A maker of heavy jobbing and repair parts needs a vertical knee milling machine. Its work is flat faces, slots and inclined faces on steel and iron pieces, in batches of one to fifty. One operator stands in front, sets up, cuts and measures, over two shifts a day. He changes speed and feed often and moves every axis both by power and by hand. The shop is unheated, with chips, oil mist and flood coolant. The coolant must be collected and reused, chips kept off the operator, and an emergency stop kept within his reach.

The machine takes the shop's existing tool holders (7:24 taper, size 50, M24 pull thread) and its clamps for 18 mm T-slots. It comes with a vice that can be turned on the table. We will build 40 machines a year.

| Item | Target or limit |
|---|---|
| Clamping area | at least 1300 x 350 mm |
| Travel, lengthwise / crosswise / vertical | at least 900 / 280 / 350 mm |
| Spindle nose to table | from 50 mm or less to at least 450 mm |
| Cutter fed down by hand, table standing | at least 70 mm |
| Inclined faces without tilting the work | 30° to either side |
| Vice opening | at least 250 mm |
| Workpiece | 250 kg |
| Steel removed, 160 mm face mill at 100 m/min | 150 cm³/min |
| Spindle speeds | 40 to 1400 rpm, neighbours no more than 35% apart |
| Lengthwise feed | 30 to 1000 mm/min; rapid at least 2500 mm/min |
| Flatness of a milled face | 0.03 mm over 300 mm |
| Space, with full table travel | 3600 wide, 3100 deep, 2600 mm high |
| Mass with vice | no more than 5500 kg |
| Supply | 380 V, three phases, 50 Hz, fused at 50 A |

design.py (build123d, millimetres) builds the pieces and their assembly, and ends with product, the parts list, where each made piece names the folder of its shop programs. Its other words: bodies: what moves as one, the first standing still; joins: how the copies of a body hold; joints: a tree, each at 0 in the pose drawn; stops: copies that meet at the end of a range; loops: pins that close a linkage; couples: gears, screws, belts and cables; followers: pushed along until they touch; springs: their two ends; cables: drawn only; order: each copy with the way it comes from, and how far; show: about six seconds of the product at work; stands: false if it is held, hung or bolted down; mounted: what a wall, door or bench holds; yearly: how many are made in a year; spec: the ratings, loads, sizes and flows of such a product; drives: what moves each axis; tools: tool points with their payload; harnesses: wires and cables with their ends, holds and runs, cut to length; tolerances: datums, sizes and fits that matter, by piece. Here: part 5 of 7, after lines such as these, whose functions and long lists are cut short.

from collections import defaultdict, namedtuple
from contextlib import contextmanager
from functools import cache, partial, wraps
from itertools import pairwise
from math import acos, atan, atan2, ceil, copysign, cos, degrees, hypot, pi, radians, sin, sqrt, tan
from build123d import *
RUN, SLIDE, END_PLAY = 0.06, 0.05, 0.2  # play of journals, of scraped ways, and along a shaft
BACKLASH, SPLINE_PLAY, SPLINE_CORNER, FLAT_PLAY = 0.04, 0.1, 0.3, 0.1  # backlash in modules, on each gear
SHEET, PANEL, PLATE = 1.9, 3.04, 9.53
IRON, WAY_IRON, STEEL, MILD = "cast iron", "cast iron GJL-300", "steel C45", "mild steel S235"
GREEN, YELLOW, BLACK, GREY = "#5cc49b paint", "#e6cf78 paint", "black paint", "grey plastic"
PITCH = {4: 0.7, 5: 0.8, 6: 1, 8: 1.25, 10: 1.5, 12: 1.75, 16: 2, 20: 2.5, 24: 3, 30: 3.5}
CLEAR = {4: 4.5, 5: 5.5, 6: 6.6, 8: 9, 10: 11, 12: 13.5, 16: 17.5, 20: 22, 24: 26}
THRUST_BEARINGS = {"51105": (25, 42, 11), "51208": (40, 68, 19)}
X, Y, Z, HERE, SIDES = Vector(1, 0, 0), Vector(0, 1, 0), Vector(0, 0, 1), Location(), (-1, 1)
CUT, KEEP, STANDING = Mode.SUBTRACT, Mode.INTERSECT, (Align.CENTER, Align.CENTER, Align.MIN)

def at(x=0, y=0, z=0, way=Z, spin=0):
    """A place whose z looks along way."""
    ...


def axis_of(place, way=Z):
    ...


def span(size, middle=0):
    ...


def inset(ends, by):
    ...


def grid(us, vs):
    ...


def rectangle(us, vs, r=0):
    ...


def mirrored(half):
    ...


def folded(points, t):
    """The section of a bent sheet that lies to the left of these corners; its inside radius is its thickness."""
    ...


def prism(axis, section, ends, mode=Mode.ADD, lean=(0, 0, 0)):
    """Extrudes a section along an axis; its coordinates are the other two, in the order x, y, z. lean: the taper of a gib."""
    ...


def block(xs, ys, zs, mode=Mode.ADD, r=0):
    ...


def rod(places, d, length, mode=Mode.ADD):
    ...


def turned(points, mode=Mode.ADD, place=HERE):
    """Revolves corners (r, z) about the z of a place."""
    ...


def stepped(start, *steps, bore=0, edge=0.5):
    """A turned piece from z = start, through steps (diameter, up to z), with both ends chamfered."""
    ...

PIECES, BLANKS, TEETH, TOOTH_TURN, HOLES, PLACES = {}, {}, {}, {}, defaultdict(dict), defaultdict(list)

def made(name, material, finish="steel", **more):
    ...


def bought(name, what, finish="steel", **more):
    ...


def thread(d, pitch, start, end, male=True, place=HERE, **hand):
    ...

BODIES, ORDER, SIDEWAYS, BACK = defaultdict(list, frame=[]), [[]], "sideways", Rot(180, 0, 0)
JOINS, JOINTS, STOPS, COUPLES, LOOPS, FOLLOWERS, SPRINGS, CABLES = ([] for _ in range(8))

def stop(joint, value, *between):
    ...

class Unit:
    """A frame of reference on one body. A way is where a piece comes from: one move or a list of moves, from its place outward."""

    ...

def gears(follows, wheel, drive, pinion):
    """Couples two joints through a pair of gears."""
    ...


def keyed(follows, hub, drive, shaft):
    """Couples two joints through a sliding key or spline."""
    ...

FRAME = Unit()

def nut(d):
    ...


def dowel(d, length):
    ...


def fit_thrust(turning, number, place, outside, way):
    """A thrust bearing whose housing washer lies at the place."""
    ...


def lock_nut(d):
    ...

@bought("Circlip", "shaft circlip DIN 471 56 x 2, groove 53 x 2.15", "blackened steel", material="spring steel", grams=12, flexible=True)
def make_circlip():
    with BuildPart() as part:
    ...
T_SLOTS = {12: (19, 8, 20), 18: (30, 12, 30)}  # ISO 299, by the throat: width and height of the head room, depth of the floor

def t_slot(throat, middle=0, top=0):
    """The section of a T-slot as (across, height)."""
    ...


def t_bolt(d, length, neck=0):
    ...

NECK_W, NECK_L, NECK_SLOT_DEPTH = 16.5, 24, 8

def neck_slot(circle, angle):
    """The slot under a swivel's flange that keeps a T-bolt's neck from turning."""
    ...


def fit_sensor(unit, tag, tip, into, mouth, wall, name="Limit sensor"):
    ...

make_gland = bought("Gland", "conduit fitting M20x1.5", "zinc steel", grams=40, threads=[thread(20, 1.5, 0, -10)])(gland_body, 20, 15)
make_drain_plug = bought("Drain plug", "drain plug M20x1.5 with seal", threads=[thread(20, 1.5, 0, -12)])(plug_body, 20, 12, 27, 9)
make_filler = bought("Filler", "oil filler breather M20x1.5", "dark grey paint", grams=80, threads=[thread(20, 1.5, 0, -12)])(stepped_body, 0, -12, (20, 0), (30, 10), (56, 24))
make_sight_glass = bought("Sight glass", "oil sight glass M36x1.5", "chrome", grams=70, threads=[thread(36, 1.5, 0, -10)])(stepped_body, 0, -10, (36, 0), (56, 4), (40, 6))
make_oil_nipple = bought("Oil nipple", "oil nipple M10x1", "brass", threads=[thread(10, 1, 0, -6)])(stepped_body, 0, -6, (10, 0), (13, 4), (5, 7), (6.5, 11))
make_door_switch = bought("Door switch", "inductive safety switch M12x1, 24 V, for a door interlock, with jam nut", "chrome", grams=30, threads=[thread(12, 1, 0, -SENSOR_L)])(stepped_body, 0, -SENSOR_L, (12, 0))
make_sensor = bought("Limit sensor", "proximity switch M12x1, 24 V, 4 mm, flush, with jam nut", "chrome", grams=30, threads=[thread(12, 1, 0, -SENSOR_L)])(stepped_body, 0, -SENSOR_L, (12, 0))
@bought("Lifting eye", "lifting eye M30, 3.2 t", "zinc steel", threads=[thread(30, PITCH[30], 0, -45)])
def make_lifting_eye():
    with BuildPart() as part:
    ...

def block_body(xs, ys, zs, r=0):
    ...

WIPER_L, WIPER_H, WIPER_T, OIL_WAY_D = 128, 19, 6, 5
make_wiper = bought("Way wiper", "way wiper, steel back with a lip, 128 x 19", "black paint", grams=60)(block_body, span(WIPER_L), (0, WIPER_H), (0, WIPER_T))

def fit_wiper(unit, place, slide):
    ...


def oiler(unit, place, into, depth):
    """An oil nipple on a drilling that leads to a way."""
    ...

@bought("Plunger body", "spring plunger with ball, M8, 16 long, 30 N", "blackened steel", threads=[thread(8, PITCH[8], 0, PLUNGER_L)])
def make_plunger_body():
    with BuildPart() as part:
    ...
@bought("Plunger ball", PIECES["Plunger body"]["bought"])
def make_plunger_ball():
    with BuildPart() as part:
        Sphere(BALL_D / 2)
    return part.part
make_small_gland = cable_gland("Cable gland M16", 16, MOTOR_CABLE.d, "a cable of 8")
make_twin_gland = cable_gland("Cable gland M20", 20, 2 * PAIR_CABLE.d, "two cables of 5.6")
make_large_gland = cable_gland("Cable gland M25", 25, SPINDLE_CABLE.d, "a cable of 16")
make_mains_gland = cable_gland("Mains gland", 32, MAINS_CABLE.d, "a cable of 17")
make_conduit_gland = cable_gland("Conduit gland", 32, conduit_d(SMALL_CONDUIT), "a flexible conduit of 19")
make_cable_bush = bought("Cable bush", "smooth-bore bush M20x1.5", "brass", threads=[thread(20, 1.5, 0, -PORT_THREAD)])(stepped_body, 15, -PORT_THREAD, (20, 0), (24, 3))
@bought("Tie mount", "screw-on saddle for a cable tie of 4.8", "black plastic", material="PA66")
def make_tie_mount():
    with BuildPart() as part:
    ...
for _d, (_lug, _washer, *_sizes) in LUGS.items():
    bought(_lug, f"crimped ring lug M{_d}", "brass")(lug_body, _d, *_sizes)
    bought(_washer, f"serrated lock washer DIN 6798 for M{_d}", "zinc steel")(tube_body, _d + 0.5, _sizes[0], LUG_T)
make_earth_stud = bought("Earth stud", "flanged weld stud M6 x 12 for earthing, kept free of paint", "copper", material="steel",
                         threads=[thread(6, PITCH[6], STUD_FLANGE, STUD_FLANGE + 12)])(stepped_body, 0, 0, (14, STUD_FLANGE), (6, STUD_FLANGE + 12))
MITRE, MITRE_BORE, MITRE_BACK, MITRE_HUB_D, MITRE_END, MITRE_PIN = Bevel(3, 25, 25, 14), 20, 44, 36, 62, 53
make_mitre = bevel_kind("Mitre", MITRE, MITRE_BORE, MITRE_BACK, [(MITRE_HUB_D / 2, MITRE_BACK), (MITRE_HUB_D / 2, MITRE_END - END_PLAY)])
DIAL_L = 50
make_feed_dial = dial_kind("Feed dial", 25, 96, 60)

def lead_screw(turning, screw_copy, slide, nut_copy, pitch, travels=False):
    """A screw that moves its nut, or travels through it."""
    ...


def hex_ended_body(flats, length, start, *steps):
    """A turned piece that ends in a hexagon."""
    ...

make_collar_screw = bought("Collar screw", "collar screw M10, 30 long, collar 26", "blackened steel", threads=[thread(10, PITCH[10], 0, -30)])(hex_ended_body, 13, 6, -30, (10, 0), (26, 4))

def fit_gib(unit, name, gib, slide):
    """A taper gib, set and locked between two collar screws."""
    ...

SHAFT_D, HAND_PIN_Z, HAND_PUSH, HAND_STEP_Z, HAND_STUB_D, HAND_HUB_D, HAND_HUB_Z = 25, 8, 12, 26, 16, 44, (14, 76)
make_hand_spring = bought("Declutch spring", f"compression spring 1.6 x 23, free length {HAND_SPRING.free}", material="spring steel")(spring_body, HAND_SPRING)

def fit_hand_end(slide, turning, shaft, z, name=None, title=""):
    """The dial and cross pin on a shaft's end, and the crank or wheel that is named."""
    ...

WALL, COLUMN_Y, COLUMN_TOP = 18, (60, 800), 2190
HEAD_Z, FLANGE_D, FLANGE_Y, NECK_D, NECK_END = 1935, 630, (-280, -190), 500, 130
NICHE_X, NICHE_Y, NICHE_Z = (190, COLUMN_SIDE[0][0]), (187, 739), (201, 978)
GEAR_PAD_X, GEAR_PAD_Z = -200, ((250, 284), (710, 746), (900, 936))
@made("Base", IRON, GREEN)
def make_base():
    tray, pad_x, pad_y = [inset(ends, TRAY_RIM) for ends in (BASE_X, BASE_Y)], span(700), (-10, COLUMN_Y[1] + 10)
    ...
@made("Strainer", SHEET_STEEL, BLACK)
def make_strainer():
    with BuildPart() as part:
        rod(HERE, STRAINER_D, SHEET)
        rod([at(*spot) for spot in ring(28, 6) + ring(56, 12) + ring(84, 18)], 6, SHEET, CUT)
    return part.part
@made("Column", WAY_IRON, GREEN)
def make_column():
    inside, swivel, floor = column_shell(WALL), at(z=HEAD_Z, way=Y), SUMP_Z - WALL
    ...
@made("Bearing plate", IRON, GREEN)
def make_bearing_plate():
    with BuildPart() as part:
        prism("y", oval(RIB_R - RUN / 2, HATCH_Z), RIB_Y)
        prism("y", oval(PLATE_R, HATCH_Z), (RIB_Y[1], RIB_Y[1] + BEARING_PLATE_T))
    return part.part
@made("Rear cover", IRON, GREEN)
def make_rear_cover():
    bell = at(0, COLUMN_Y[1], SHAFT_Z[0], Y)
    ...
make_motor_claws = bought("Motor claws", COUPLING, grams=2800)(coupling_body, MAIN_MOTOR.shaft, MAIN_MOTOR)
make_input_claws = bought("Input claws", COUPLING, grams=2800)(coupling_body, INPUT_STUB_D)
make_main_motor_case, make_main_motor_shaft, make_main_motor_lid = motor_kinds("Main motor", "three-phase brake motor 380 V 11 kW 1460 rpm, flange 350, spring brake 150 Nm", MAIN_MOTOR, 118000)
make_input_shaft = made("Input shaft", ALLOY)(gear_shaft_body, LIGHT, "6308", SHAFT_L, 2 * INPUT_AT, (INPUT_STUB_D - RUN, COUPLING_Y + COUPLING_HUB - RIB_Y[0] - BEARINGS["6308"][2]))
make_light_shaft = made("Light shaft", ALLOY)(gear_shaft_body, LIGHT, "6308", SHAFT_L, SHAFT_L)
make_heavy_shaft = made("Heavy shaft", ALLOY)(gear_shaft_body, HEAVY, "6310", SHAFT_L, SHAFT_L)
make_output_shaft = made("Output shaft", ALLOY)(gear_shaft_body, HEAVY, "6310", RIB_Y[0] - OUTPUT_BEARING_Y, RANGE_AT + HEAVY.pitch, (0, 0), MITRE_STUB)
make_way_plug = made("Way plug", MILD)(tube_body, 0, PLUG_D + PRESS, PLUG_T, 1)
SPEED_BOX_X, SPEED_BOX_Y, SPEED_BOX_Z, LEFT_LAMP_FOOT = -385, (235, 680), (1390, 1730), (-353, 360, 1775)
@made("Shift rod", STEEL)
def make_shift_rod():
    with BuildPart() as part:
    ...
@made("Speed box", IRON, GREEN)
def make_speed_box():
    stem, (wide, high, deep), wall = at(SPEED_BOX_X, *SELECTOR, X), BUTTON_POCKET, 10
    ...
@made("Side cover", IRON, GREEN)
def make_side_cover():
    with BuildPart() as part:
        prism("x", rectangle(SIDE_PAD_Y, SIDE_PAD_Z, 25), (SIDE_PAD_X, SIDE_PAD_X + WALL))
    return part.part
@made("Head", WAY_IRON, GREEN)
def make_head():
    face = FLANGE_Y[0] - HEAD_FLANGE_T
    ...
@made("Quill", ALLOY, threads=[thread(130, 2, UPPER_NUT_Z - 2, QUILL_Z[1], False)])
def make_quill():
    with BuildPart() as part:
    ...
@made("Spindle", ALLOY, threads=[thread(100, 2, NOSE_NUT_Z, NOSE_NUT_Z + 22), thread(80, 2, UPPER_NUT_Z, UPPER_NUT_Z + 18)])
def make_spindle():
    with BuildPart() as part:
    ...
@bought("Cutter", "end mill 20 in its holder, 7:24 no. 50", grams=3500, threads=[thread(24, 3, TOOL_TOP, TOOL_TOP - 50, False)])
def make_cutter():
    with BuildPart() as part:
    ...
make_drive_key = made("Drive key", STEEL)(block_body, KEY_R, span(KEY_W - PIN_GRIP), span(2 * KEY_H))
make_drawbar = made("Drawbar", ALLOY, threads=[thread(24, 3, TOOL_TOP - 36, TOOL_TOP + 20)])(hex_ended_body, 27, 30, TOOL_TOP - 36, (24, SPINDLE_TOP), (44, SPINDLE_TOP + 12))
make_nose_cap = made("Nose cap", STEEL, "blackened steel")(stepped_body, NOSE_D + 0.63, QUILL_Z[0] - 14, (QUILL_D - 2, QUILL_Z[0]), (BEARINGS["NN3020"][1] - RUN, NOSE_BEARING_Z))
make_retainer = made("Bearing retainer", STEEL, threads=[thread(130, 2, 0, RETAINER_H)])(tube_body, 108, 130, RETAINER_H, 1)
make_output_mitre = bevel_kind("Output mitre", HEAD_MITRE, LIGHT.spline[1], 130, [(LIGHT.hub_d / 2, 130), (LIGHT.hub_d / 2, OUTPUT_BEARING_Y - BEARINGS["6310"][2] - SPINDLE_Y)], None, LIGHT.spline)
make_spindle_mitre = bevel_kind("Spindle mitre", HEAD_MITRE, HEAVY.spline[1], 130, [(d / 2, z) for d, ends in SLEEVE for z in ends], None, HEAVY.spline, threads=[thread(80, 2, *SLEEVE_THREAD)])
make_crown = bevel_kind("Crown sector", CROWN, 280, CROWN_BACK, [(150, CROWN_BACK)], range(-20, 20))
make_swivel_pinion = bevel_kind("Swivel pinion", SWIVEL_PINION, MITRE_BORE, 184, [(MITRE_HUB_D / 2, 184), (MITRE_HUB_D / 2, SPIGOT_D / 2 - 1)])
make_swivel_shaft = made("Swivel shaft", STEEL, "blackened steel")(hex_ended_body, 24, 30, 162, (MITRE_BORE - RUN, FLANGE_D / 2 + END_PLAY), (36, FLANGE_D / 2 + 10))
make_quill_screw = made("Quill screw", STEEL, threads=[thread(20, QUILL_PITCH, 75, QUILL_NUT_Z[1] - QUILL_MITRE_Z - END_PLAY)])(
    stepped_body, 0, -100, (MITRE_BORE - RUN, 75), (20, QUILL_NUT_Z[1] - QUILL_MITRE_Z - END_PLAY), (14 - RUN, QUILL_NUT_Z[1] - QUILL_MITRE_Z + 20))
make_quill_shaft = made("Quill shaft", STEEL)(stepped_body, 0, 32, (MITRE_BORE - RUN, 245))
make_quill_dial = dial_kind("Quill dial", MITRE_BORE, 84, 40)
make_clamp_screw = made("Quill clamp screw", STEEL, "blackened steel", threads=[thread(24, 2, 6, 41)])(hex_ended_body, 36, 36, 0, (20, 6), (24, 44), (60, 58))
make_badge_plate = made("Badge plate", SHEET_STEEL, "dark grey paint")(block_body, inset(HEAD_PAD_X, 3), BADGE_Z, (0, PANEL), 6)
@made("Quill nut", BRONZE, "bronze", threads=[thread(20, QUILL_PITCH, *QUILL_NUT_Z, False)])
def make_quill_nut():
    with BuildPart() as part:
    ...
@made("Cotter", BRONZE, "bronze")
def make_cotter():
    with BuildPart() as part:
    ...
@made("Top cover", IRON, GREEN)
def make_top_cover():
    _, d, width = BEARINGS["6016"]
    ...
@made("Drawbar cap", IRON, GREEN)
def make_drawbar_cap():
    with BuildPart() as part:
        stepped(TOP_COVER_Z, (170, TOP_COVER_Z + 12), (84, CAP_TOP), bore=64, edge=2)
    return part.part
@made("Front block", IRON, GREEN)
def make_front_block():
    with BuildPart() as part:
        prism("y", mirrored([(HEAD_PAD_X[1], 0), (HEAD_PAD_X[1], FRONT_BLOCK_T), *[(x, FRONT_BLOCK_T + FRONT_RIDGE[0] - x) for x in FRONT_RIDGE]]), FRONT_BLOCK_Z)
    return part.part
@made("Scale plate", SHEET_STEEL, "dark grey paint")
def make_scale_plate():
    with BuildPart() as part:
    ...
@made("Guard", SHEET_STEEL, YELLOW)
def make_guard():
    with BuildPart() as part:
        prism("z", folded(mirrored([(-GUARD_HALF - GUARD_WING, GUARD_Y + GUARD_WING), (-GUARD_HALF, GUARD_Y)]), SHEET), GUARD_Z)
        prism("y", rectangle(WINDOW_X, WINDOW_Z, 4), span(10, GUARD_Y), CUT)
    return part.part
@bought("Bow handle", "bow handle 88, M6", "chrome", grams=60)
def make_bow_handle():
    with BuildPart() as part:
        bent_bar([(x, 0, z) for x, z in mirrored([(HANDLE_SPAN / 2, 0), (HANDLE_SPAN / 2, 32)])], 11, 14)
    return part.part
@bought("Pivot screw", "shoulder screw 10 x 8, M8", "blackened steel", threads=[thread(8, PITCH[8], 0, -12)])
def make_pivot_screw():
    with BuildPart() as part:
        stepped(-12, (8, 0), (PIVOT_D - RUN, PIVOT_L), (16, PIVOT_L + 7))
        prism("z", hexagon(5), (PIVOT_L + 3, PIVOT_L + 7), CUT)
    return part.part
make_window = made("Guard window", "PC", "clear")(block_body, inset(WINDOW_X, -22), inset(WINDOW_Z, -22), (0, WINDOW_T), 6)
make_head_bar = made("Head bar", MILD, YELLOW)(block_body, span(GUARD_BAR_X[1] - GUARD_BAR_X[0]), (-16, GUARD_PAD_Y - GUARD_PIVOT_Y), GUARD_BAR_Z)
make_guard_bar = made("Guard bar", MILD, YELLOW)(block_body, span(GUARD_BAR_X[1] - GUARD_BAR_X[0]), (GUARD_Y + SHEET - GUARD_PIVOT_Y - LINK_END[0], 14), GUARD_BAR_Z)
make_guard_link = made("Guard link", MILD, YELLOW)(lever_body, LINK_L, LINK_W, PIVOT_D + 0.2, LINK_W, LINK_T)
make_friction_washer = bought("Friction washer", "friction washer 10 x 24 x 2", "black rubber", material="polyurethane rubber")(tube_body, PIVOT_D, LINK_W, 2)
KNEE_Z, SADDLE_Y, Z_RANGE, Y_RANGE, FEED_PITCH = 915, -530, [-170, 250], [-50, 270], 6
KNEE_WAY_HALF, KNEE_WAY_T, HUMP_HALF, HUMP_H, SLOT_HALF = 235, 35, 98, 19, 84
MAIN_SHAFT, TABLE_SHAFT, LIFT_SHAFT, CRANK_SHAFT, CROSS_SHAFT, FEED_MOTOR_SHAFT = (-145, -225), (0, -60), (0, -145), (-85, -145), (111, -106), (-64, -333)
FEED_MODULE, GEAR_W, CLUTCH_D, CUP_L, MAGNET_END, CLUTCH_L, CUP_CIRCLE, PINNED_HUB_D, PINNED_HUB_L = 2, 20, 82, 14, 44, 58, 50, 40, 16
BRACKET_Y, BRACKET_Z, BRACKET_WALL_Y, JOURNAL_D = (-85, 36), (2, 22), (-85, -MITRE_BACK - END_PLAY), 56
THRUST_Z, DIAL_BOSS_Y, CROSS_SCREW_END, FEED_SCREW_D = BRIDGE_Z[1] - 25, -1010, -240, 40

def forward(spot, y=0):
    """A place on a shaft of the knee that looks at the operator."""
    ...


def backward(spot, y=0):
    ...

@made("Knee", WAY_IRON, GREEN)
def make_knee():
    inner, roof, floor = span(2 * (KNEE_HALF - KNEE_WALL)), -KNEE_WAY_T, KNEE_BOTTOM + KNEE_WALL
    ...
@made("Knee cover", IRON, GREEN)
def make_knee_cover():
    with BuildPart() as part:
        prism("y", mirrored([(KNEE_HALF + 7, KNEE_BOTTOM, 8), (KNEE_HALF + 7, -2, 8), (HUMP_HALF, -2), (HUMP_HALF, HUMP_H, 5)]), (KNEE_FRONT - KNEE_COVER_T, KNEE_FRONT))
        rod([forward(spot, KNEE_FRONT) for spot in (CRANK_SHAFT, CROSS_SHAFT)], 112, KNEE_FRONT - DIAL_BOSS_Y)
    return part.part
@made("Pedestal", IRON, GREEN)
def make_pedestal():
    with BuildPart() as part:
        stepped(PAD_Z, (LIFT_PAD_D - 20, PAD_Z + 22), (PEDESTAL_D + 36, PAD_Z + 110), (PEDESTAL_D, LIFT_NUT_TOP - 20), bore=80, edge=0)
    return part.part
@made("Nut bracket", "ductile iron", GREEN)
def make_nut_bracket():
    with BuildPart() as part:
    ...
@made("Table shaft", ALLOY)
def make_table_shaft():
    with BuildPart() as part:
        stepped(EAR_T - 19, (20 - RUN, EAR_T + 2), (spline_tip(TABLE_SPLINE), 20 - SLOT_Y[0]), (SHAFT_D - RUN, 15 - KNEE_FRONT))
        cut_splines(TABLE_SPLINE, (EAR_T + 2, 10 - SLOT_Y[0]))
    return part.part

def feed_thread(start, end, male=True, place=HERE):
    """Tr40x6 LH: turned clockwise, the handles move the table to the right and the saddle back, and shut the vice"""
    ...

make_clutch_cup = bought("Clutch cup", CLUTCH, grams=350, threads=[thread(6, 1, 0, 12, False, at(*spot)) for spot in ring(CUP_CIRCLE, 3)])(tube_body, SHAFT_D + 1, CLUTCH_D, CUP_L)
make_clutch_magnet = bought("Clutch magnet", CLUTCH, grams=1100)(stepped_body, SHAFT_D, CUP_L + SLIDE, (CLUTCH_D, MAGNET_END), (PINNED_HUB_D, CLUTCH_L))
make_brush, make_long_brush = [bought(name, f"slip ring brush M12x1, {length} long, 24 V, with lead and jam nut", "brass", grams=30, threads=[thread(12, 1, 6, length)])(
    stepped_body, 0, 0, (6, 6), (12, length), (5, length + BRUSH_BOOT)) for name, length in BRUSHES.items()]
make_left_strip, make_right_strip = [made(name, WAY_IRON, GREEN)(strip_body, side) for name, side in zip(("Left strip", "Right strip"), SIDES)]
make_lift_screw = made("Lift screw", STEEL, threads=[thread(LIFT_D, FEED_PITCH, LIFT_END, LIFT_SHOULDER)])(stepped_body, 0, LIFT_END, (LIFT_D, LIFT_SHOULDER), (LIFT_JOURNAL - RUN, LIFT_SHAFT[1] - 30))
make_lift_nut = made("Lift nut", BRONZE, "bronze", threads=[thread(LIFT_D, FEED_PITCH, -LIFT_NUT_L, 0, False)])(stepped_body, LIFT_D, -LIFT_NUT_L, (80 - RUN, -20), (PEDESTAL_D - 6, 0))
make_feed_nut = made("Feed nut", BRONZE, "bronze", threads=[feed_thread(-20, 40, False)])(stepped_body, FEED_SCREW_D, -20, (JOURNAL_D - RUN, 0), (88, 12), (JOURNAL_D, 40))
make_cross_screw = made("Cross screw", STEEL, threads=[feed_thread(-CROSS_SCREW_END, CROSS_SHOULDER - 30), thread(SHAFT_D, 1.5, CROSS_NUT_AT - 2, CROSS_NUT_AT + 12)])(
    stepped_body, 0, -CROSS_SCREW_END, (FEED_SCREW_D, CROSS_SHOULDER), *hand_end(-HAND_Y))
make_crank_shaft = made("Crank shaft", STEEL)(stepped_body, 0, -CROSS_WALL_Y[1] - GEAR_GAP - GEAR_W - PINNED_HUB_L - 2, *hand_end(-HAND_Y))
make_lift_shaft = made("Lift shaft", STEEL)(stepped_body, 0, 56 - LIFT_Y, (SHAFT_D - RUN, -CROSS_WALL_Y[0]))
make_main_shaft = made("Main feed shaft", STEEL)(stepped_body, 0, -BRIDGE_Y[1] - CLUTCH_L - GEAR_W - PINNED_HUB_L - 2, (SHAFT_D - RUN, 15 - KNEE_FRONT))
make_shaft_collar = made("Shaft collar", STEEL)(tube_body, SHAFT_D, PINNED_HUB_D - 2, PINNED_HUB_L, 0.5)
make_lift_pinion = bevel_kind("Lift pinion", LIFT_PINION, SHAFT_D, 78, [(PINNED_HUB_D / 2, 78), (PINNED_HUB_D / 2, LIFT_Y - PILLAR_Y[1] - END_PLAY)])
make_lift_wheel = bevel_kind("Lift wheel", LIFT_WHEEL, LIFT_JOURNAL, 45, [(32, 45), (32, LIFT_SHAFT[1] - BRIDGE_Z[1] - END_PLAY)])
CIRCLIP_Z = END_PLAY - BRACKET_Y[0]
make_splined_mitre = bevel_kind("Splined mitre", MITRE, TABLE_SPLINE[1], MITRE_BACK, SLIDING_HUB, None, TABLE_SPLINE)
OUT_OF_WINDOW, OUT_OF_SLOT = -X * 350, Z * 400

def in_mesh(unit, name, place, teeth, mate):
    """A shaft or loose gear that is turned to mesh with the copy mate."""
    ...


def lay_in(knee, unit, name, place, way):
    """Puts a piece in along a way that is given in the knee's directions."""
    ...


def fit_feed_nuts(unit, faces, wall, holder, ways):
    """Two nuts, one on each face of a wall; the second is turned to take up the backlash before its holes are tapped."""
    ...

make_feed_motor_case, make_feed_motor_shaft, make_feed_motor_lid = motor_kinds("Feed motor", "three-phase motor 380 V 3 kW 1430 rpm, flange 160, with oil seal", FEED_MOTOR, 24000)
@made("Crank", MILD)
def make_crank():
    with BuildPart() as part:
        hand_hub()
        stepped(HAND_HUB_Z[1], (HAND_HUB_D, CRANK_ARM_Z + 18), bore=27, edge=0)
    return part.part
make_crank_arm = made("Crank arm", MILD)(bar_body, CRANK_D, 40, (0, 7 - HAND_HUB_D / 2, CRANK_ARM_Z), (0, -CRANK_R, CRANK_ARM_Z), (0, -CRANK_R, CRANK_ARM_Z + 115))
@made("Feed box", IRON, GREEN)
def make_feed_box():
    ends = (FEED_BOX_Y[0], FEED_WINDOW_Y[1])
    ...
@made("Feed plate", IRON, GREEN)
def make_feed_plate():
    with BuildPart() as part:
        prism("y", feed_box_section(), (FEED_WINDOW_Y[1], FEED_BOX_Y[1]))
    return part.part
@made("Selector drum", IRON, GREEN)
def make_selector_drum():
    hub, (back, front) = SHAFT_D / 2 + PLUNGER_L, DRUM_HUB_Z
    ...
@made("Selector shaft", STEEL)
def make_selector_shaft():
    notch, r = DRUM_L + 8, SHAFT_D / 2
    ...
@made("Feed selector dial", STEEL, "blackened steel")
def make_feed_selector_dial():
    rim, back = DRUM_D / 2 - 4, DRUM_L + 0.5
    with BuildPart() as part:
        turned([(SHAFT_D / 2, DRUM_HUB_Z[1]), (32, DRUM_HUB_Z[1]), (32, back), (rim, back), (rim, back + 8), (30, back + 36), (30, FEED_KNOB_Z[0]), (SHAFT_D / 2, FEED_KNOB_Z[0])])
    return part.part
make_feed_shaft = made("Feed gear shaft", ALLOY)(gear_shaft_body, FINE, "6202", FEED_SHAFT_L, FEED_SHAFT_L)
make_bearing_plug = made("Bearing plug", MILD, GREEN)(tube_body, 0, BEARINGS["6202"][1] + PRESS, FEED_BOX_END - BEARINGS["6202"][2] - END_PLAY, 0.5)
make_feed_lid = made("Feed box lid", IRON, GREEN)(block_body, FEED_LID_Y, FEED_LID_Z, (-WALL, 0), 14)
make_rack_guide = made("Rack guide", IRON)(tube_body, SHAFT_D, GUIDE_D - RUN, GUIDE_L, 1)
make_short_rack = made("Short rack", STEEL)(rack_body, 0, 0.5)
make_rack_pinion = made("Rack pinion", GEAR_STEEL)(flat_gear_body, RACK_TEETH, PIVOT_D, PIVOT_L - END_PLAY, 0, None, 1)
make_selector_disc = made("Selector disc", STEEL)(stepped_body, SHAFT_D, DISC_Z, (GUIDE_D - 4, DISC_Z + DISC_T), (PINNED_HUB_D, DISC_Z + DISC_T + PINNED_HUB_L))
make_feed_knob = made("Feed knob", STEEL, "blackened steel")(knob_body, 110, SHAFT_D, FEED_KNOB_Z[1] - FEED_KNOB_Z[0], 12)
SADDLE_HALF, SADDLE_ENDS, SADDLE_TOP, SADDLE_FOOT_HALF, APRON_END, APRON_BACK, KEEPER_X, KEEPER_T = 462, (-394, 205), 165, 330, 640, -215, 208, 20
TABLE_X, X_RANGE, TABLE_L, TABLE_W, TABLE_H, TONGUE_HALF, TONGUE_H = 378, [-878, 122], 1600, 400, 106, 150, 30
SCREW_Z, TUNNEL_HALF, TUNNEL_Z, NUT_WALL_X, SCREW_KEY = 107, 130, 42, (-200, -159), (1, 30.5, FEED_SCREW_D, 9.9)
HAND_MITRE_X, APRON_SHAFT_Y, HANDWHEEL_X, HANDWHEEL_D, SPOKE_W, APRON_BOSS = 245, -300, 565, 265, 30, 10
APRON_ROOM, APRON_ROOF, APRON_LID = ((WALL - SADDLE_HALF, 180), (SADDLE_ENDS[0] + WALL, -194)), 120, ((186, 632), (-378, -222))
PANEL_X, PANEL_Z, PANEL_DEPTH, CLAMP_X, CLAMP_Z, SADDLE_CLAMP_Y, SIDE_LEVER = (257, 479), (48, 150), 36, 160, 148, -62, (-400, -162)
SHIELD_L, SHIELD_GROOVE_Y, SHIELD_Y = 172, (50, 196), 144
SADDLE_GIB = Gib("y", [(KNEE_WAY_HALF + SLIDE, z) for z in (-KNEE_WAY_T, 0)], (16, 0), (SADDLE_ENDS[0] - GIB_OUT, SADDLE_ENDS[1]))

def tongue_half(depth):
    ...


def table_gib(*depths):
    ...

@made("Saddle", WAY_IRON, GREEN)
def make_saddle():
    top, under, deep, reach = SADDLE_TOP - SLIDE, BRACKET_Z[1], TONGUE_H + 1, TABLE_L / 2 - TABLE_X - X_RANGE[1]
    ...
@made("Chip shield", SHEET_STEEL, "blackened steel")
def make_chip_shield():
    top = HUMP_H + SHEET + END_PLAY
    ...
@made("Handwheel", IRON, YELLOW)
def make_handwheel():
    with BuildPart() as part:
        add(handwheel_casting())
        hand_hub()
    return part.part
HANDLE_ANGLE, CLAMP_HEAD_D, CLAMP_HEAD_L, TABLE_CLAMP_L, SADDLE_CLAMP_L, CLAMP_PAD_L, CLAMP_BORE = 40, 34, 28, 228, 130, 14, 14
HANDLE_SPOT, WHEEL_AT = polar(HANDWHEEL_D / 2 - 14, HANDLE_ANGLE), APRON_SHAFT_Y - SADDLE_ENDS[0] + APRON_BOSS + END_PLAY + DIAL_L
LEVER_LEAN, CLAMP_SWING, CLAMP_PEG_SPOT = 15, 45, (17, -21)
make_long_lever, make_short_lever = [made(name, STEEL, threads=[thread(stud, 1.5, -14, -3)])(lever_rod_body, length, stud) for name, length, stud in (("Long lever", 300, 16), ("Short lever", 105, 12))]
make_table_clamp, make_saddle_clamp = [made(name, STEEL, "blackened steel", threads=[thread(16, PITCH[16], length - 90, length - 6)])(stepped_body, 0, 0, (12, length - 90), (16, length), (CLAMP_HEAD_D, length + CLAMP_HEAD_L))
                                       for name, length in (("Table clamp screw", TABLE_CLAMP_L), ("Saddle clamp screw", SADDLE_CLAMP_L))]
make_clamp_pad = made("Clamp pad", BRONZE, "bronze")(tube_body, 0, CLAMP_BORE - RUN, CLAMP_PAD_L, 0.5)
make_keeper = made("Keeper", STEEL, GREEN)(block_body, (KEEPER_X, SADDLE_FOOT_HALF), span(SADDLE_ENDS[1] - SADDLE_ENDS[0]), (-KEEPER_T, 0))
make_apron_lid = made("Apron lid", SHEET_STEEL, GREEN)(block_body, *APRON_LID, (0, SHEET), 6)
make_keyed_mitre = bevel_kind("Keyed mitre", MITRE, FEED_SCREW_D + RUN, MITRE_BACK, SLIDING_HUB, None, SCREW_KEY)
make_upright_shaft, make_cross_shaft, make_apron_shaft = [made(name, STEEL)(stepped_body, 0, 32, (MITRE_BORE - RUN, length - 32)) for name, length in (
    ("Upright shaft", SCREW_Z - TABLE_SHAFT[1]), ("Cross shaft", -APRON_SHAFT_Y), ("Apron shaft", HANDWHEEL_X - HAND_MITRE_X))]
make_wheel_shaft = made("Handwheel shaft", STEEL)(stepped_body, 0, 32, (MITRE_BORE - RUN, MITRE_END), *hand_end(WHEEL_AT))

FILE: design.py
def fit_clamp(unit, name, kind, tip, wall, lever, against, swing, then=(), **more):
    """A clamp screw whose tip is at a place; wall: from there to the outside; then: the lever's way on from its thread."""
    length = PIECES[kind]["threads"][0]["to"][2] + 6
    unit.hole("Saddle-1", tip * Pos(0, 0, wall), CLAMP_BORE, wall + CLAMP_PAD_L)
    unit.hole("Saddle-1", tip * Pos(0, 0, wall), 16, round(wall - length + 96), "port")
    clamp = unit.joint(name, "screw", tip, [0, swing], pitch=PITCH[16], holds_by=[f"{kind}-{len(PLACES[kind]) + 1}", against], **more)
    bolt = clamp.fit(kind, way=length + 20)
    seat = CLAMP_HEAD_D / 2 / cos(radians(LEVER_LEAN)) + (PIECES[lever]["threads"][0]["d"] / 2 + 1) * tan(radians(LEVER_LEAN))
    place = at(z=length + CLAMP_HEAD_L / 2 - 2) * Rot(90 - LEVER_LEAN, 0, 0) * Pos(0, 0, seat)
    clamp.screw_in(lever, place, bolt, 18, "tap", [axis_of(place) * 20, *then])
    stop(name, 0, bolt, against)


def fit_saddle(knee, saddle):
    upright = in_mesh(saddle, "upright shaft", at(z=TABLE_SHAFT[1]), MITRE.teeth, "Splined mitre-1")
    saddle.hole("Nut bracket-1", at(z=BRACKET_Z[1]), MITRE_BORE, BRACKET_Z[1] - BRACKET_Z[0], "ream")
    lower = lay_in(saddle, upright, "Mitre", HERE, [Y * 90, Z * 200])
    upright.cross_pin(MITRE_PIN, 6, MITRE_HUB_D, lower, upright.fit("Upright shaft"), Y, then=[Y * 30, OUT_OF_SLOT])
    shield = knee.joint("chip shield", "slide", at(y=SADDLE_Y + SHIELD_Y), [0, Y_RANGE[1] + SHIELD_GROOVE_Y[0] - SHIELD_Y + 1], Y).fit("Chip shield")
    FOLLOWERS.append({"joint": "chip shield", "between": [shield, "Saddle-1"], "pushed": True})
    with saddle.bench("saddle", Z * 200):
        casting = saddle.fit("Saddle")
        fit_sensor(saddle, "x limit", at(0, -(TABLE_W + DOG_T) / 2, SADDLE_TOP - SLIDE), casting, 0, SADDLE_TOP - APRON_ROOF)
    saddle.hole(casting, at(z=SCREW_Z - MITRE_END), MITRE_BORE, SCREW_Z - MITRE_END - BRACKET_Z[1], "ream")
    saddle.screws(at(z=BRACKET_Z[1]), grid((-30, 62), (-65,)) + [(62, -20), (62, 18), (16, -65)], 12, [(casting, TUNNEL_Z - BRACKET_Z[1])], "Nut bracket-1")
    for x in (-7, 39):
        saddle.pin(at(x, -65, TUNNEL_Z), 10, 40, casting, "Nut bracket-1")
    middle, foot = sum(SADDLE_ENDS) / 2, -KNEE_WAY_T - SLIDE
    for side in SIDES:
        place = at(0, middle, foot, spin=90 - 90 * side)
        saddle.screws(place * Rot(180, 0, 0), grid((SADDLE_FOOT_HALF - 45,), range(-260, 261, 130)), 12, [(saddle.fit("Keeper", place, X * side * 200), KEEPER_T)], casting)
        for y, way in zip(SADDLE_ENDS, (forward, backward)):
            fit_wiper(saddle, way((side * (KNEE_WAY_HALF - 2 - WIPER_L / 2), 0), y) * Rot(0, 0, 180 * (y > 0)), casting)
        oiler(saddle, at(side * SADDLE_FOOT_HALF, -30, 12, X * side), casting, 165)
        saddle.hole(casting, at(side * (SADDLE_FOOT_HALF - 160), -30, SLIDE, -Z), OIL_WAY_D, 13)
    fit_gib(saddle, "Saddle gib", SADDLE_GIB, casting)
    fit_feed_nuts(saddle, [at(x, 0, SCREW_Z, X * side) for x, side in zip(NUT_WALL_X, SIDES)], NUT_WALL_X[1] - NUT_WALL_X[0], casting, [[Z * 150]] * 2)
    fit_table_drive(saddle, upright, lower)


@made("Mitre pedestal", IRON, GREEN)
def make_mitre_pedestal():
    with BuildPart() as part:
        prism("x", mirrored([(66, TUNNEL_Z), (66, TUNNEL_Z + WALL), (38, TUNNEL_Z + WALL, 8), (38, SCREW_Z + 38, 30)]), BRACKET_WALL_Y)
    return part.part

def fit_table_drive(saddle, upright, lower):
    """Two mitres slide on the table's screw: one drives it, the other leads to the handwheel."""
    casting, rise, reach = "Saddle-1", SCREW_Z - TABLE_SHAFT[1], HANDWHEEL_X - HAND_MITRE_X

    def keyed_mitre(unit, x, way):
        with saddle.bench(unit.body, way):
            pedestal, mitre = saddle.fit("Mitre pedestal", at(x)), unit.fit("Keyed mitre", way=-100)
            unit.fit("Circlip", at(z=CIRCLIP_Z), 20, snap=mitre)
        saddle.hole(pedestal, at(x + BRACKET_Y[0], 0, SCREW_Z, -X), JOURNAL_D, BRACKET_WALL_Y[1] - BRACKET_WALL_Y[0], "bore")
        saddle.screws(at(x, 0, TUNNEL_Z), grid(inset(BRACKET_WALL_Y, 10), span(110)), 10, [(pedestal, WALL)], casting, wall=TUNNEL_Z - BRACKET_Z[1])
        keyed(unit.body, mitre, "table screw", "Table screw-1")
        return mitre

    upper = upright.fit("Mitre", at(z=rise, way=-Z), Z * 200)
    upright.cross_pin(rise - MITRE_PIN, 6, MITRE_HUB_D, upper, "Upright shaft-1", -Y, then=[-Y * 30, Z * 200])
    driving = in_mesh(saddle, "driving mitre", at(z=SCREW_Z, way=-X), MITRE.teeth, upper)
    leading = Unit(driving.frame, saddle.body).joint("leading mitre", "hinge", at(z=-HAND_MITRE_X))
    TABLE_UNITS.append(saddle.joint("x axis", "slide", at(TABLE_X, 0, SADDLE_TOP), X_RANGE, X))
    TABLE_UNITS.append(Unit(driving.frame, "x axis").joint("table screw", "hinge", at(z=-TABLE_X)))
    gears("upright shaft", upper, "driving mitre", keyed_mitre(driving, 0, Z * 200))
    gears("splined mitre", "Splined mitre-1", "upright shaft", lower)
    mate, before, shafts = keyed_mitre(leading, HAND_MITRE_X, Z * 200), leading, []
    for name, place, length, aside in (("Cross shaft", at(HAND_MITRE_X, 0, SCREW_Z, -Y), -APRON_SHAFT_Y, X), ("Apron shaft", at(HAND_MITRE_X, APRON_SHAFT_Y, SCREW_Z, X), reach, -Y),
                                       ("Handwheel shaft", at(HANDWHEEL_X, APRON_SHAFT_Y, SCREW_Z, -Y), 0, X)):
        unit = in_mesh(saddle, name.lower(), place, MITRE.teeth, mate)
        mitres = [(lay_in(saddle, unit, "Mitre", HERE, [aside * 8, Z * 200]), MITRE_PIN)]
        gears(unit.body, mitres[0][0], before.body, mate)
        if length:
            mitres.append((lay_in(saddle, unit, "Mitre", at(z=length, way=-Z), Z * 200), length - MITRE_PIN))
        shafts.append((unit, name, mitres))
        mate, before = mitres[-1][0], unit
    for place, depth in ((at(HAND_MITRE_X, SADDLE_ENDS[1], SCREW_Z, Y), SADDLE_ENDS[1] - APRON_SHAFT_Y), (at(APRON_END, APRON_SHAFT_Y, SCREW_Z, X), APRON_END - HAND_MITRE_X)):
        saddle.hole(casting, place, MITRE_BORE, depth - MITRE_END, "bore")
    unit.hole(casting, at(z=WHEEL_AT - DIAL_L - END_PLAY), SHAFT_D, WHEEL_AT - DIAL_L - END_PLAY - MITRE_END, "bore")
    for (unit, name, mitres), travel in zip(shafts, (-500, 400, 150)):
        shaft = unit.fit(name, way=travel)
        for mitre, z in mitres:
            unit.cross_pin(z, 6, MITRE_HUB_D, mitre, shaft, Y)
    saddle.fit(dowel(MITRE_BORE, 20), at(APRON_END - 20, APRON_SHAFT_Y, SCREW_Z, X), 30, press=casting)
    lid = saddle.fit("Apron lid", at(z=SADDLE_TOP - SLIDE))
    saddle.screws(at(z=SADDLE_TOP - SLIDE), grid(*[inset(ends, 8) for ends in APRON_LID]), 5, [(lid, SHEET)], casting)
    hand, wheel = fit_hand_end(saddle, unit, shaft, WHEEL_AT, "Handwheel")
    hand.screw_in("Short lever", at(*HANDLE_SPOT, sum(HAND_HUB_Z) / 2 + 18), wheel, 18, "tap")


TABLE_UNITS = []

# ================================================================ Table; z from its ways

SLOT_PITCH, TROUGH_X, TROUGH_DEPTH, DOG_SLOT_Z, DOG_X, DOG_T = 90, (730, 784), 40, 52, 430, 16
END_PLATE_T, END_NOSE, END_BOSS_D, END_BOSS_L, END_JOURNAL, SHAFT_OUT = 22, 130, 112, 192, 45, 408
SCREW_DROP, BEARING_AT = SCREW_Z - SADDLE_TOP, TABLE_L / 2 + END_BOSS_L
TABLE_DRAIN = at(TABLE_L / 2 + END_PLATE_T, 135, TABLE_H - TROUGH_DEPTH + 9, X)


@made("Table", WAY_IRON, GREEN)
def make_table():
    with BuildPart() as part:
        prism("x", mirrored([(TABLE_W / 2, TABLE_H), (TABLE_W / 2, 0), (TONGUE_HALF, 0), (tongue_half(TONGUE_H - 3), 3 - TONGUE_H), (tongue_half(TONGUE_H - 3), -TONGUE_H),
                             (100, -TONGUE_H), (85, 12, 15)]), span(TABLE_L))
        for y in (-SLOT_PITCH, 0, SLOT_PITCH):  # T-slots 18 to ISO 299
            prism("x", t_slot(18, y, TABLE_H), span(2 * TROUGH_X[0] + 2), CUT)
        prism("x", [(-TABLE_W / 2 - depth, z) for z, depth in t_slot(12, DOG_SLOT_Z)], span(TABLE_L), CUT)
        for side in SIDES:
            block([side * x for x in TROUGH_X], span(TABLE_W - 32), (TABLE_H - TROUGH_DEPTH, TABLE_H), CUT, r=12)
    return part.part


def end_bracket_body():
    with BuildPart() as part:
        prism("x", rectangle(span(TABLE_W), (2, TABLE_H - 4), 8), (0, END_PLATE_T))
        prism("y", [(0, 2), (END_NOSE + 30, 2), (END_NOSE, TABLE_H - 30, 20), (0, TABLE_H - 20)], span(170))
        rod(at(z=SCREW_DROP, way=X), END_BOSS_D, END_BOSS_L)
        block((0, END_NOSE + 30), span(70), (SCREW_DROP, 2))
        prism("x", rectangle(span(140), (16, TABLE_H - 42), 10), (0, END_NOSE - 14), CUT)
        rod(at(z=SCREW_DROP, way=X), END_BOSS_D - 40, END_BOSS_L - END_JOURNAL, CUT)
    return part.part


@made("Table screw", STEEL, threads=[feed_thread(*span(TABLE_L - 20)), *[thread(SHAFT_D, 1.5, side * (BEARING_AT - 2), side * (BEARING_AT + 12)) for side in SIDES]])
def make_table_screw():
    with BuildPart() as part:
        stepped(-BEARING_AT - 50, (20, -BEARING_AT - 12), (SHAFT_D - RUN, 10 - TABLE_L / 2), (FEED_SCREW_D, TABLE_L / 2 - 10), (SHAFT_D - RUN, BEARING_AT + 12), (22, TABLE_L / 2 + SHAFT_OUT), edge=1)
        block(span(SCREW_KEY[3] + SPLINE_PLAY), (SCREW_KEY[1] / 2 - 0.25, FEED_SCREW_D), span(TABLE_L), CUT)
    return part.part


make_left_bracket, make_right_bracket = [made(name, IRON, YELLOW)(end_bracket_body) for name in ("Left table bracket", "Right table bracket")]
make_trip_dog = made("Trip dog", STEEL, "blackened steel")(block_body, span(44), (3 - DOG_SLOT_Z, 16), (0, DOG_T), 4)


def fit_table(saddle, table, turning):
    with table.bench("table", X * 1000):
        casting = table.fit("Table")
        for side in SIDES:
            face = at(side * DOG_X, -TABLE_W / 2, DOG_SLOT_Z, -Y)
            table.hole(casting, Pos(side * (TABLE_L / 2 - 30 - DOG_X), 0) * face, 26, T_SLOTS[12][2], "flat")
            table.fit(t_bolt(10, 40), face * Pos(0, 0, T_SLOTS[12][1] - T_SLOTS[12][2]), X * side * 400)
            table.hole(table.fit("Trip dog", face), face * Pos(0, 0, DOG_T), CLEAR[10], DOG_T)
            table.fit(nut(10), face * Pos(0, 0, DOG_T), 20)
    gib = table_gib(1, TONGUE_H - 3)
    fit_gib(saddle, "Table gib", gib, "Saddle-1")
    table_screw = turning.fit("Table screw", way=2200)
    for feed_nut in ("Feed nut-3", "Feed nut-4"):
        lead_screw("table screw", table_screw, "x axis", feed_nut, FEED_PITCH, True)
    for side, name, end in zip(SIDES, ("Left table bracket", "Right table bracket"), X_RANGE[::-1]):
        side_of = table.on(at(side * TABLE_L / 2, spin=90 - 90 * side))
        bracket, height = side_of.fit(name, way=X * 450), THRUST_BEARINGS["51105"][2]
        side_of.screws(at(way=X), grid((-165, -108, 108, 165), (34,)), 12, [(bracket, END_PLATE_T)], casting, sink=12.5)
        for y in span(272):
            side_of.pin(at(END_PLATE_T, y, 20, X), 10, 40, bracket, casting)
        for d, depth in ((SHAFT_D, END_JOURNAL), (THRUST_BEARINGS["51105"][1] + 0.5, height - 2)):
            side_of.hole(bracket, at(END_BOSS_L, 0, SCREW_DROP, X), d, depth, "bore")
        oiler(side_of, at(END_BOSS_L - 20, 0, SCREW_DROP + END_BOSS_D / 2), bracket, (END_BOSS_D - SHAFT_D) / 2 + 1)
        fit_thrust(turning, "51105", at(z=-side * (BEARING_AT + 2 - height), way=Z * -side), table.body, Z * -side * 250)
        turning.fit(lock_nut(SHAFT_D), at(z=-side * (BEARING_AT + 2), way=Z * -side), 250)
        stop("x axis", end, bracket, "Saddle-1")
    table.hole(casting, TABLE_DRAIN * Pos(0, 0, -END_PLATE_T), 16, TABLE_L / 2 - TROUGH_X[1])
    table.screw_in("Gland", TABLE_DRAIN, bracket, END_PLATE_T)
    for side, hand in zip(SIDES, ("left", "right")):
        y = gib.thick[0] + (side * CLAMP_X - gib.ends[0]) / 100 - tongue_half(SADDLE_TOP - CLAMP_Z + 5.5) - SLIDE
        fit_clamp(saddle, f"{hand} table clamp", "Table clamp screw", at(side * CLAMP_X, y, CLAMP_Z, -Y), y - SADDLE_ENDS[0], "Short lever", "Table gib-1", 45 * 360,
                  then=[Z * 50, Y * 200], comes_out=True, after={"table lever": -15})  # between the screw's head and the cross handwheel
    way = at(-KNEE_WAY_HALF, SADDLE_CLAMP_Y, -KNEE_WAY_T / 2, -X, 180)
    fit_clamp(saddle, "saddle clamp", "Saddle clamp screw", way * Pos(0, 0, CLAMP_PAD_L), SADDLE_FOOT_HALF - KNEE_WAY_HALF - CLAMP_PAD_L, "Long lever", saddle.fit("Clamp pad", way), CLAMP_SWING)
    stop("saddle clamp", CLAMP_SWING, "Long lever-1", saddle.peg(way * Rot(0, 0, CLAMP_SWING) * Pos(*CLAMP_PEG_SPOT, SADDLE_FOOT_HALF - KNEE_WAY_HALF), 16, 100, 26, "Saddle-1"))
    return table


# ================================================================ Swivel vice; z from the table's top

VICE_X, VICE_PLATE, VICE_BASE_D, VICE_BASE_Z, VICE_DISC_T, VICE_SLOT_D = 102, (700, 390, 28), 470, 58, 30, 380
VICE_HALF, VICE_Y, RAIL_Z, RAIL_LIP, JAW_TOP, JAW_HALF, JAW_PLATE_T, JAW_PLATE_H = 150, (-470, 370), (129, 159), 22, 284, 160, 20, 70
FIXED_JAW_Y, VICE_OPENING, JAW_L, JAW_FLANGE, LUG_HALF, LUG_L, VICE_SCREW_Z = 270, 280, 238, (190, 40), 42, 80, 121
JAW_Y = (FIXED_JAW_Y - 2 * JAW_PLATE_T - VICE_OPENING - JAW_L, FIXED_JAW_Y - 2 * JAW_PLATE_T - VICE_OPENING)


@made("Vice base", IRON, "dark grey paint")
def make_vice_base():
    with BuildPart() as part:
        block(span(VICE_PLATE[0]), span(VICE_PLATE[1]), (0, VICE_PLATE[2]), r=20)
        rod(HERE, VICE_BASE_D, VICE_BASE_Z)
        turned(t_slot(18, VICE_SLOT_D / 2, VICE_BASE_Z), CUT)
    return part.part


@made("Vice body", WAY_IRON, GREEN)
def make_vice_body():
    with BuildPart() as part:
        prism("y", mirrored([(VICE_HALF - RAIL_LIP, VICE_BASE_Z), (VICE_HALF - RAIL_LIP, RAIL_Z[0]), (VICE_HALF, RAIL_Z[0]), (VICE_HALF, RAIL_Z[1])]), VICE_Y)
        rod(at(z=VICE_BASE_Z), VICE_BASE_D - 20, VICE_DISC_T)
        prism("x", [(FIXED_JAW_Y, RAIL_Z[0]), (VICE_Y[1], RAIL_Z[0]), (VICE_Y[1], JAW_TOP, 30), (FIXED_JAW_Y, JAW_TOP)], span(2 * JAW_HALF))
        block(span(2 * LUG_HALF + 70), (JAW_Y[0], FIXED_JAW_Y - 120), (VICE_BASE_Z + 24, RAIL_Z[1]), CUT, r=15)
        for angle in (0, 180):
            prism("z", neck_slot(VICE_SLOT_D, angle), (VICE_BASE_Z, VICE_BASE_Z + NECK_SLOT_DEPTH), CUT)
    return part.part


@made("Vice jaw", WAY_IRON, GREEN, threads=[feed_thread(0, LUG_L, False, at(0, JAW_Y[0], VICE_SCREW_Z, Y))])
def make_vice_jaw():
    under, on_rail = RAIL_Z[0] - SLIDE, RAIL_Z[1] + SLIDE
    with BuildPart() as part:
        prism("y", mirrored([(VICE_HALF + SLIDE, on_rail), (VICE_HALF + SLIDE, under), (JAW_FLANGE[0], under), (JAW_FLANGE[0], under + JAW_FLANGE[1] + 10), (JAW_HALF, under + JAW_FLANGE[1] + 10),
                             (JAW_HALF, JAW_TOP - 30), (JAW_HALF - 30, JAW_TOP)]), JAW_Y)
        block(span(2 * LUG_HALF), (JAW_Y[0], JAW_Y[0] + LUG_L), (VICE_SCREW_Z - 34, on_rail))
        prism("y", rectangle(span(2 * JAW_HALF - 44), (on_rail + 24, JAW_TOP - 22), 24), (JAW_Y[0], JAW_Y[1] - 60), CUT)
        rod(at(0, JAW_Y[0], VICE_SCREW_Z, Y), FEED_SCREW_D, LUG_L, CUT)
    return part.part


VICE_THREAD = (-JAW_Y[0] - VICE_OPENING - LUG_L - 10, -JAW_Y[0] + 1)
make_vice_screw = made("Vice screw", STEEL, threads=[feed_thread(*VICE_THREAD)])(hex_ended_body, 19, 40, VICE_THREAD[0], (FEED_SCREW_D, VICE_THREAD[1]), (SHAFT_D - RUN, 30 - VICE_Y[0]))
make_jaw_plate = made("Jaw plate", STEEL)(block_body, span(2 * JAW_HALF), span(JAW_PLATE_H), (0, JAW_PLATE_T))
make_jaw_keeper = made("Jaw keeper", STEEL)(block_body, (VICE_HALF - RAIL_LIP + 2, JAW_FLANGE[0]), span(JAW_L), (-KEEPER_T + 4, 0))


def fit_vice(table):
    vice = table.on(at(VICE_X, 0, TABLE_H))
    spots, lip = grid(span(VICE_PLATE[0] - 70), span(2 * SLOT_PITCH)), T_SLOTS[18][1] - T_SLOTS[18][2]
    for x, y in spots:
        vice.fit(t_bolt(16, 65), at(x, y, lip), [X * (sum(TROUGH_X) / 2 - VICE_X - x), Z * 60])
    with vice.bench("vice", Z * 60):
        base, body = vice.fit("Vice base"), vice.joint("vice swivel", "hinge", after={"z axis": Z_RANGE[0]})
        own = JOINTS[-1]
        vice.hole(base, [at(*spot, VICE_PLATE[2]) for spot in spots], CLEAR[16], VICE_PLATE[2])
        vice.hole(base, at(0, VICE_SLOT_D / 2, 0, -Z), 40, VICE_BASE_Z + lip, "flat")  # lets the T-bolts in from below
        vice.peg(at(z=VICE_BASE_Z), 20, 40, 22, base)
        for side in SIDES:
            body.step([body.copy(t_bolt(16, 65, NECK_L), at(side * VICE_SLOT_D / 2, 0, VICE_BASE_Z + lip))], -Z * 120, turn={"at": vice.point(0, 0, 0), "axis": [0, 0, 1], "angle": 90 * side})
        with body.bench("vice body", Z * 100):
            casting, jaw = body.fit("Vice body"), body.joint("vice jaw", "slide", HERE, [0, VICE_OPENING], Y)
            slider, turning = jaw.fit("Vice jaw"), body.joint("vice screw", "hinge", forward((0, VICE_SCREW_Z)))
            for side in SIDES:
                place = at(0, sum(JAW_Y) / 2, RAIL_Z[0] - SLIDE, spin=90 - 90 * side)
                jaw.screws(place, grid((JAW_FLANGE[0] - 15,), (-95, 0, 95)), 12, [(slider, JAW_FLANGE[1] + 10)], jaw.fit("Jaw keeper", place, X * side * 100), wall=KEEPER_T - 4)
            plates = []
            for unit, place, holder in ((jaw, backward((0, JAW_TOP - JAW_PLATE_H / 2), JAW_Y[1]), slider), (body, forward((0, JAW_TOP - JAW_PLATE_H / 2), FIXED_JAW_Y), casting)):
                plates.append(unit.fit("Jaw plate", place, Z * 100))
                unit.screws(place, grid(span(220), (0,)), 12, [(plates[-1], JAW_PLATE_T)], holder, sink=12.5)
            turning.hole(casting, at(z=-VICE_Y[1], way=-Z), THRUST_BEARINGS["51105"][1] + 0.5, VICE_Y[1] + VICE_THREAD[1] + THRUST_BEARINGS["51105"][2], "bore")
            turning.hole(casting, at(z=-VICE_Y[0]), SHAFT_D, JAW_Y[0] - VICE_Y[0], "bore")
            fit_thrust(turning, "51105", at(z=VICE_THREAD[1] + THRUST_BEARINGS["51105"][2], way=-Z), body.body, -Z * 700)
            ORDER[-1].insert(1, ORDER[-1].pop())
            bar = turning.fit("Vice screw", way=-950)
            turning.set_screw(END_PLAY - VICE_Y[0] + PINNED_HUB_L / 2, 6, SHAFT_D - RUN, PINNED_HUB_D - 2, turning.fit("Shaft collar", at(z=END_PLAY - VICE_Y[0])), -X)
        seats = [at(x, 0, VICE_BASE_Z + VICE_DISC_T) for x in span(VICE_SLOT_D)]
        body.hole(casting, at(z=VICE_BASE_Z, way=-Z), 20.5, 20, "flat")
        body.hole(casting, seats, CLEAR[16], VICE_DISC_T)
        own["holds_by"] = [body.fit_all(nut(16), seats, 30)[0], casting]
    vice.fit_all(nut(16), [at(*spot, VICE_PLATE[2]) for spot in spots], 30)
    lead_screw("vice screw", bar, "vice jaw", slider, FEED_PITCH)
    stop("vice jaw", 0, slider, casting)
    stop("vice jaw", VICE_OPENING, *plates)


# ================================================================ Doors, switchgear and controls

DOOR_X, DOOR_Y, DOOR_Z, DOOR_SWING = (NICHE_X[1] + 0.5, 417), (167, 759), (181, 998), 141
HINGE_X, HINGE_D, HINGE_L, HINGE_Z, LATCH_SPOT = NICHE_X[1] + 12, 16, 40, (300, 880), (274, 574)
SWITCH_Y, SWITCH_Z, SWITCH_PANEL_X, SPACER_L = (280, 690), (740, 907), GEAR_PAD_X - PANEL - 200, 200
PANEL_THREAD, BUTTON_L, SWITCH_THREAD, SWITCH_L = 22, 30, 36, 45
LEVER_BOX_X, LEVER_BOX_Y, LEVER_BOX_Z, JOYSTICK_SPOT = -290, (-930, -725), (-225, -100), (-850, -155)
WIRING_COVER, WIRING_COVER_Y, WIRING_COVER_Z, WIRING_WINDOW = (330, 310, 65), (-740, -400), -285, (270, 250)
Lamp = namedtuple("Lamp", "foot neck socket aim")
LAMPS = {"Left": Lamp(at(*LEFT_LAMP_FOOT), [(-353, 360, 1960), (-405, 370, 2190)], (-450, 325, 2105), Vector(0.1, -0.35, -1)),
         "Right": Lamp(at(FLANGE_D / 2, -222, HEAD_Z, X), [(520, -222, HEAD_Z), (770, -300, 1925)], (686, -300, 1826), Vector(-0.62, 0, -0.78))}


def door_body(side):
    (inner, outer), relief = DOOR_X, 2 * SHEET + 0.5
    with BuildPart() as part:
        for axis, ends, others in (("z", DOOR_Y, DOOR_Z), ("y", DOOR_Z, DOOR_Y)):
            prism(axis, folded([(side * x, v) for x, v in ((inner, ends[0]), (outer, ends[0]), (outer, ends[1]), (inner, ends[1]))][::side], SHEET), inset(others, relief))
        if side < 0:
            prism("x", rectangle(SWITCH_Y, SWITCH_Z, 12), span(10, -outer), CUT)
    return part.part


HINGE, LATCH = "lift-off barrel hinge 16 x 80", "quarter-turn compression latch, long reach"
LEVER_SWITCH, JOYSTICK = "cam switch with three notched positions, 24 V, M36x1.5", "joystick switch with four notched directions, 24 V, M36x1.5"


@bought("Hinge foot", HINGE, GREEN)
def make_hinge_foot():
    with BuildPart() as part:
        stepped(-HINGE_L, (HINGE_D - 1, 0), (8 - RUN, 30))
        block((NICHE_X[1] - HINGE_X, 3), span(13), (-HINGE_L, 0))
    return part.part


@bought("Latch handle", LATCH, "black plastic", grams=90)
def make_latch_handle():
    with BuildPart() as part:
        stepped(LATCH_REACH, (10 - RUN, 6), (24, 10))
        block(span(56), span(10), (10, 26), r=4)
    return part.part


LATCH_REACH = NICHE_X[1] - WALL - DOOR_X[1]
make_latch_tongue = bought("Latch tongue", LATCH, "zinc steel")(block_body, (NICHE_Y[0] - 14 - LATCH_SPOT[0], 10), span(20), (LATCH_REACH - 4, LATCH_REACH), 4)


CONTACT_FLAT, CONTACT_ROWS, CONTACT_PITCH = 5, {"1 2": 25, "3 4": 17}, 7  # the terminals on a button's body
COLUMN_BUTTONS = [f"column {job}" for job in ("emergency stop", "stop", "start", "jog", "reset")]
SADDLE_BUTTONS = [f"saddle {job}" for job in ("emergency stop", "stop", "start")]


def button_body(bore, *steps):
    """Its terminals lie in a flat."""
    with BuildPart() as part:
        stepped(*steps, bore=bore)
        block((CONTACT_FLAT, PANEL_THREAD), span(PANEL_THREAD), (-BUTTON_L, -12), CUT)
    return part.part
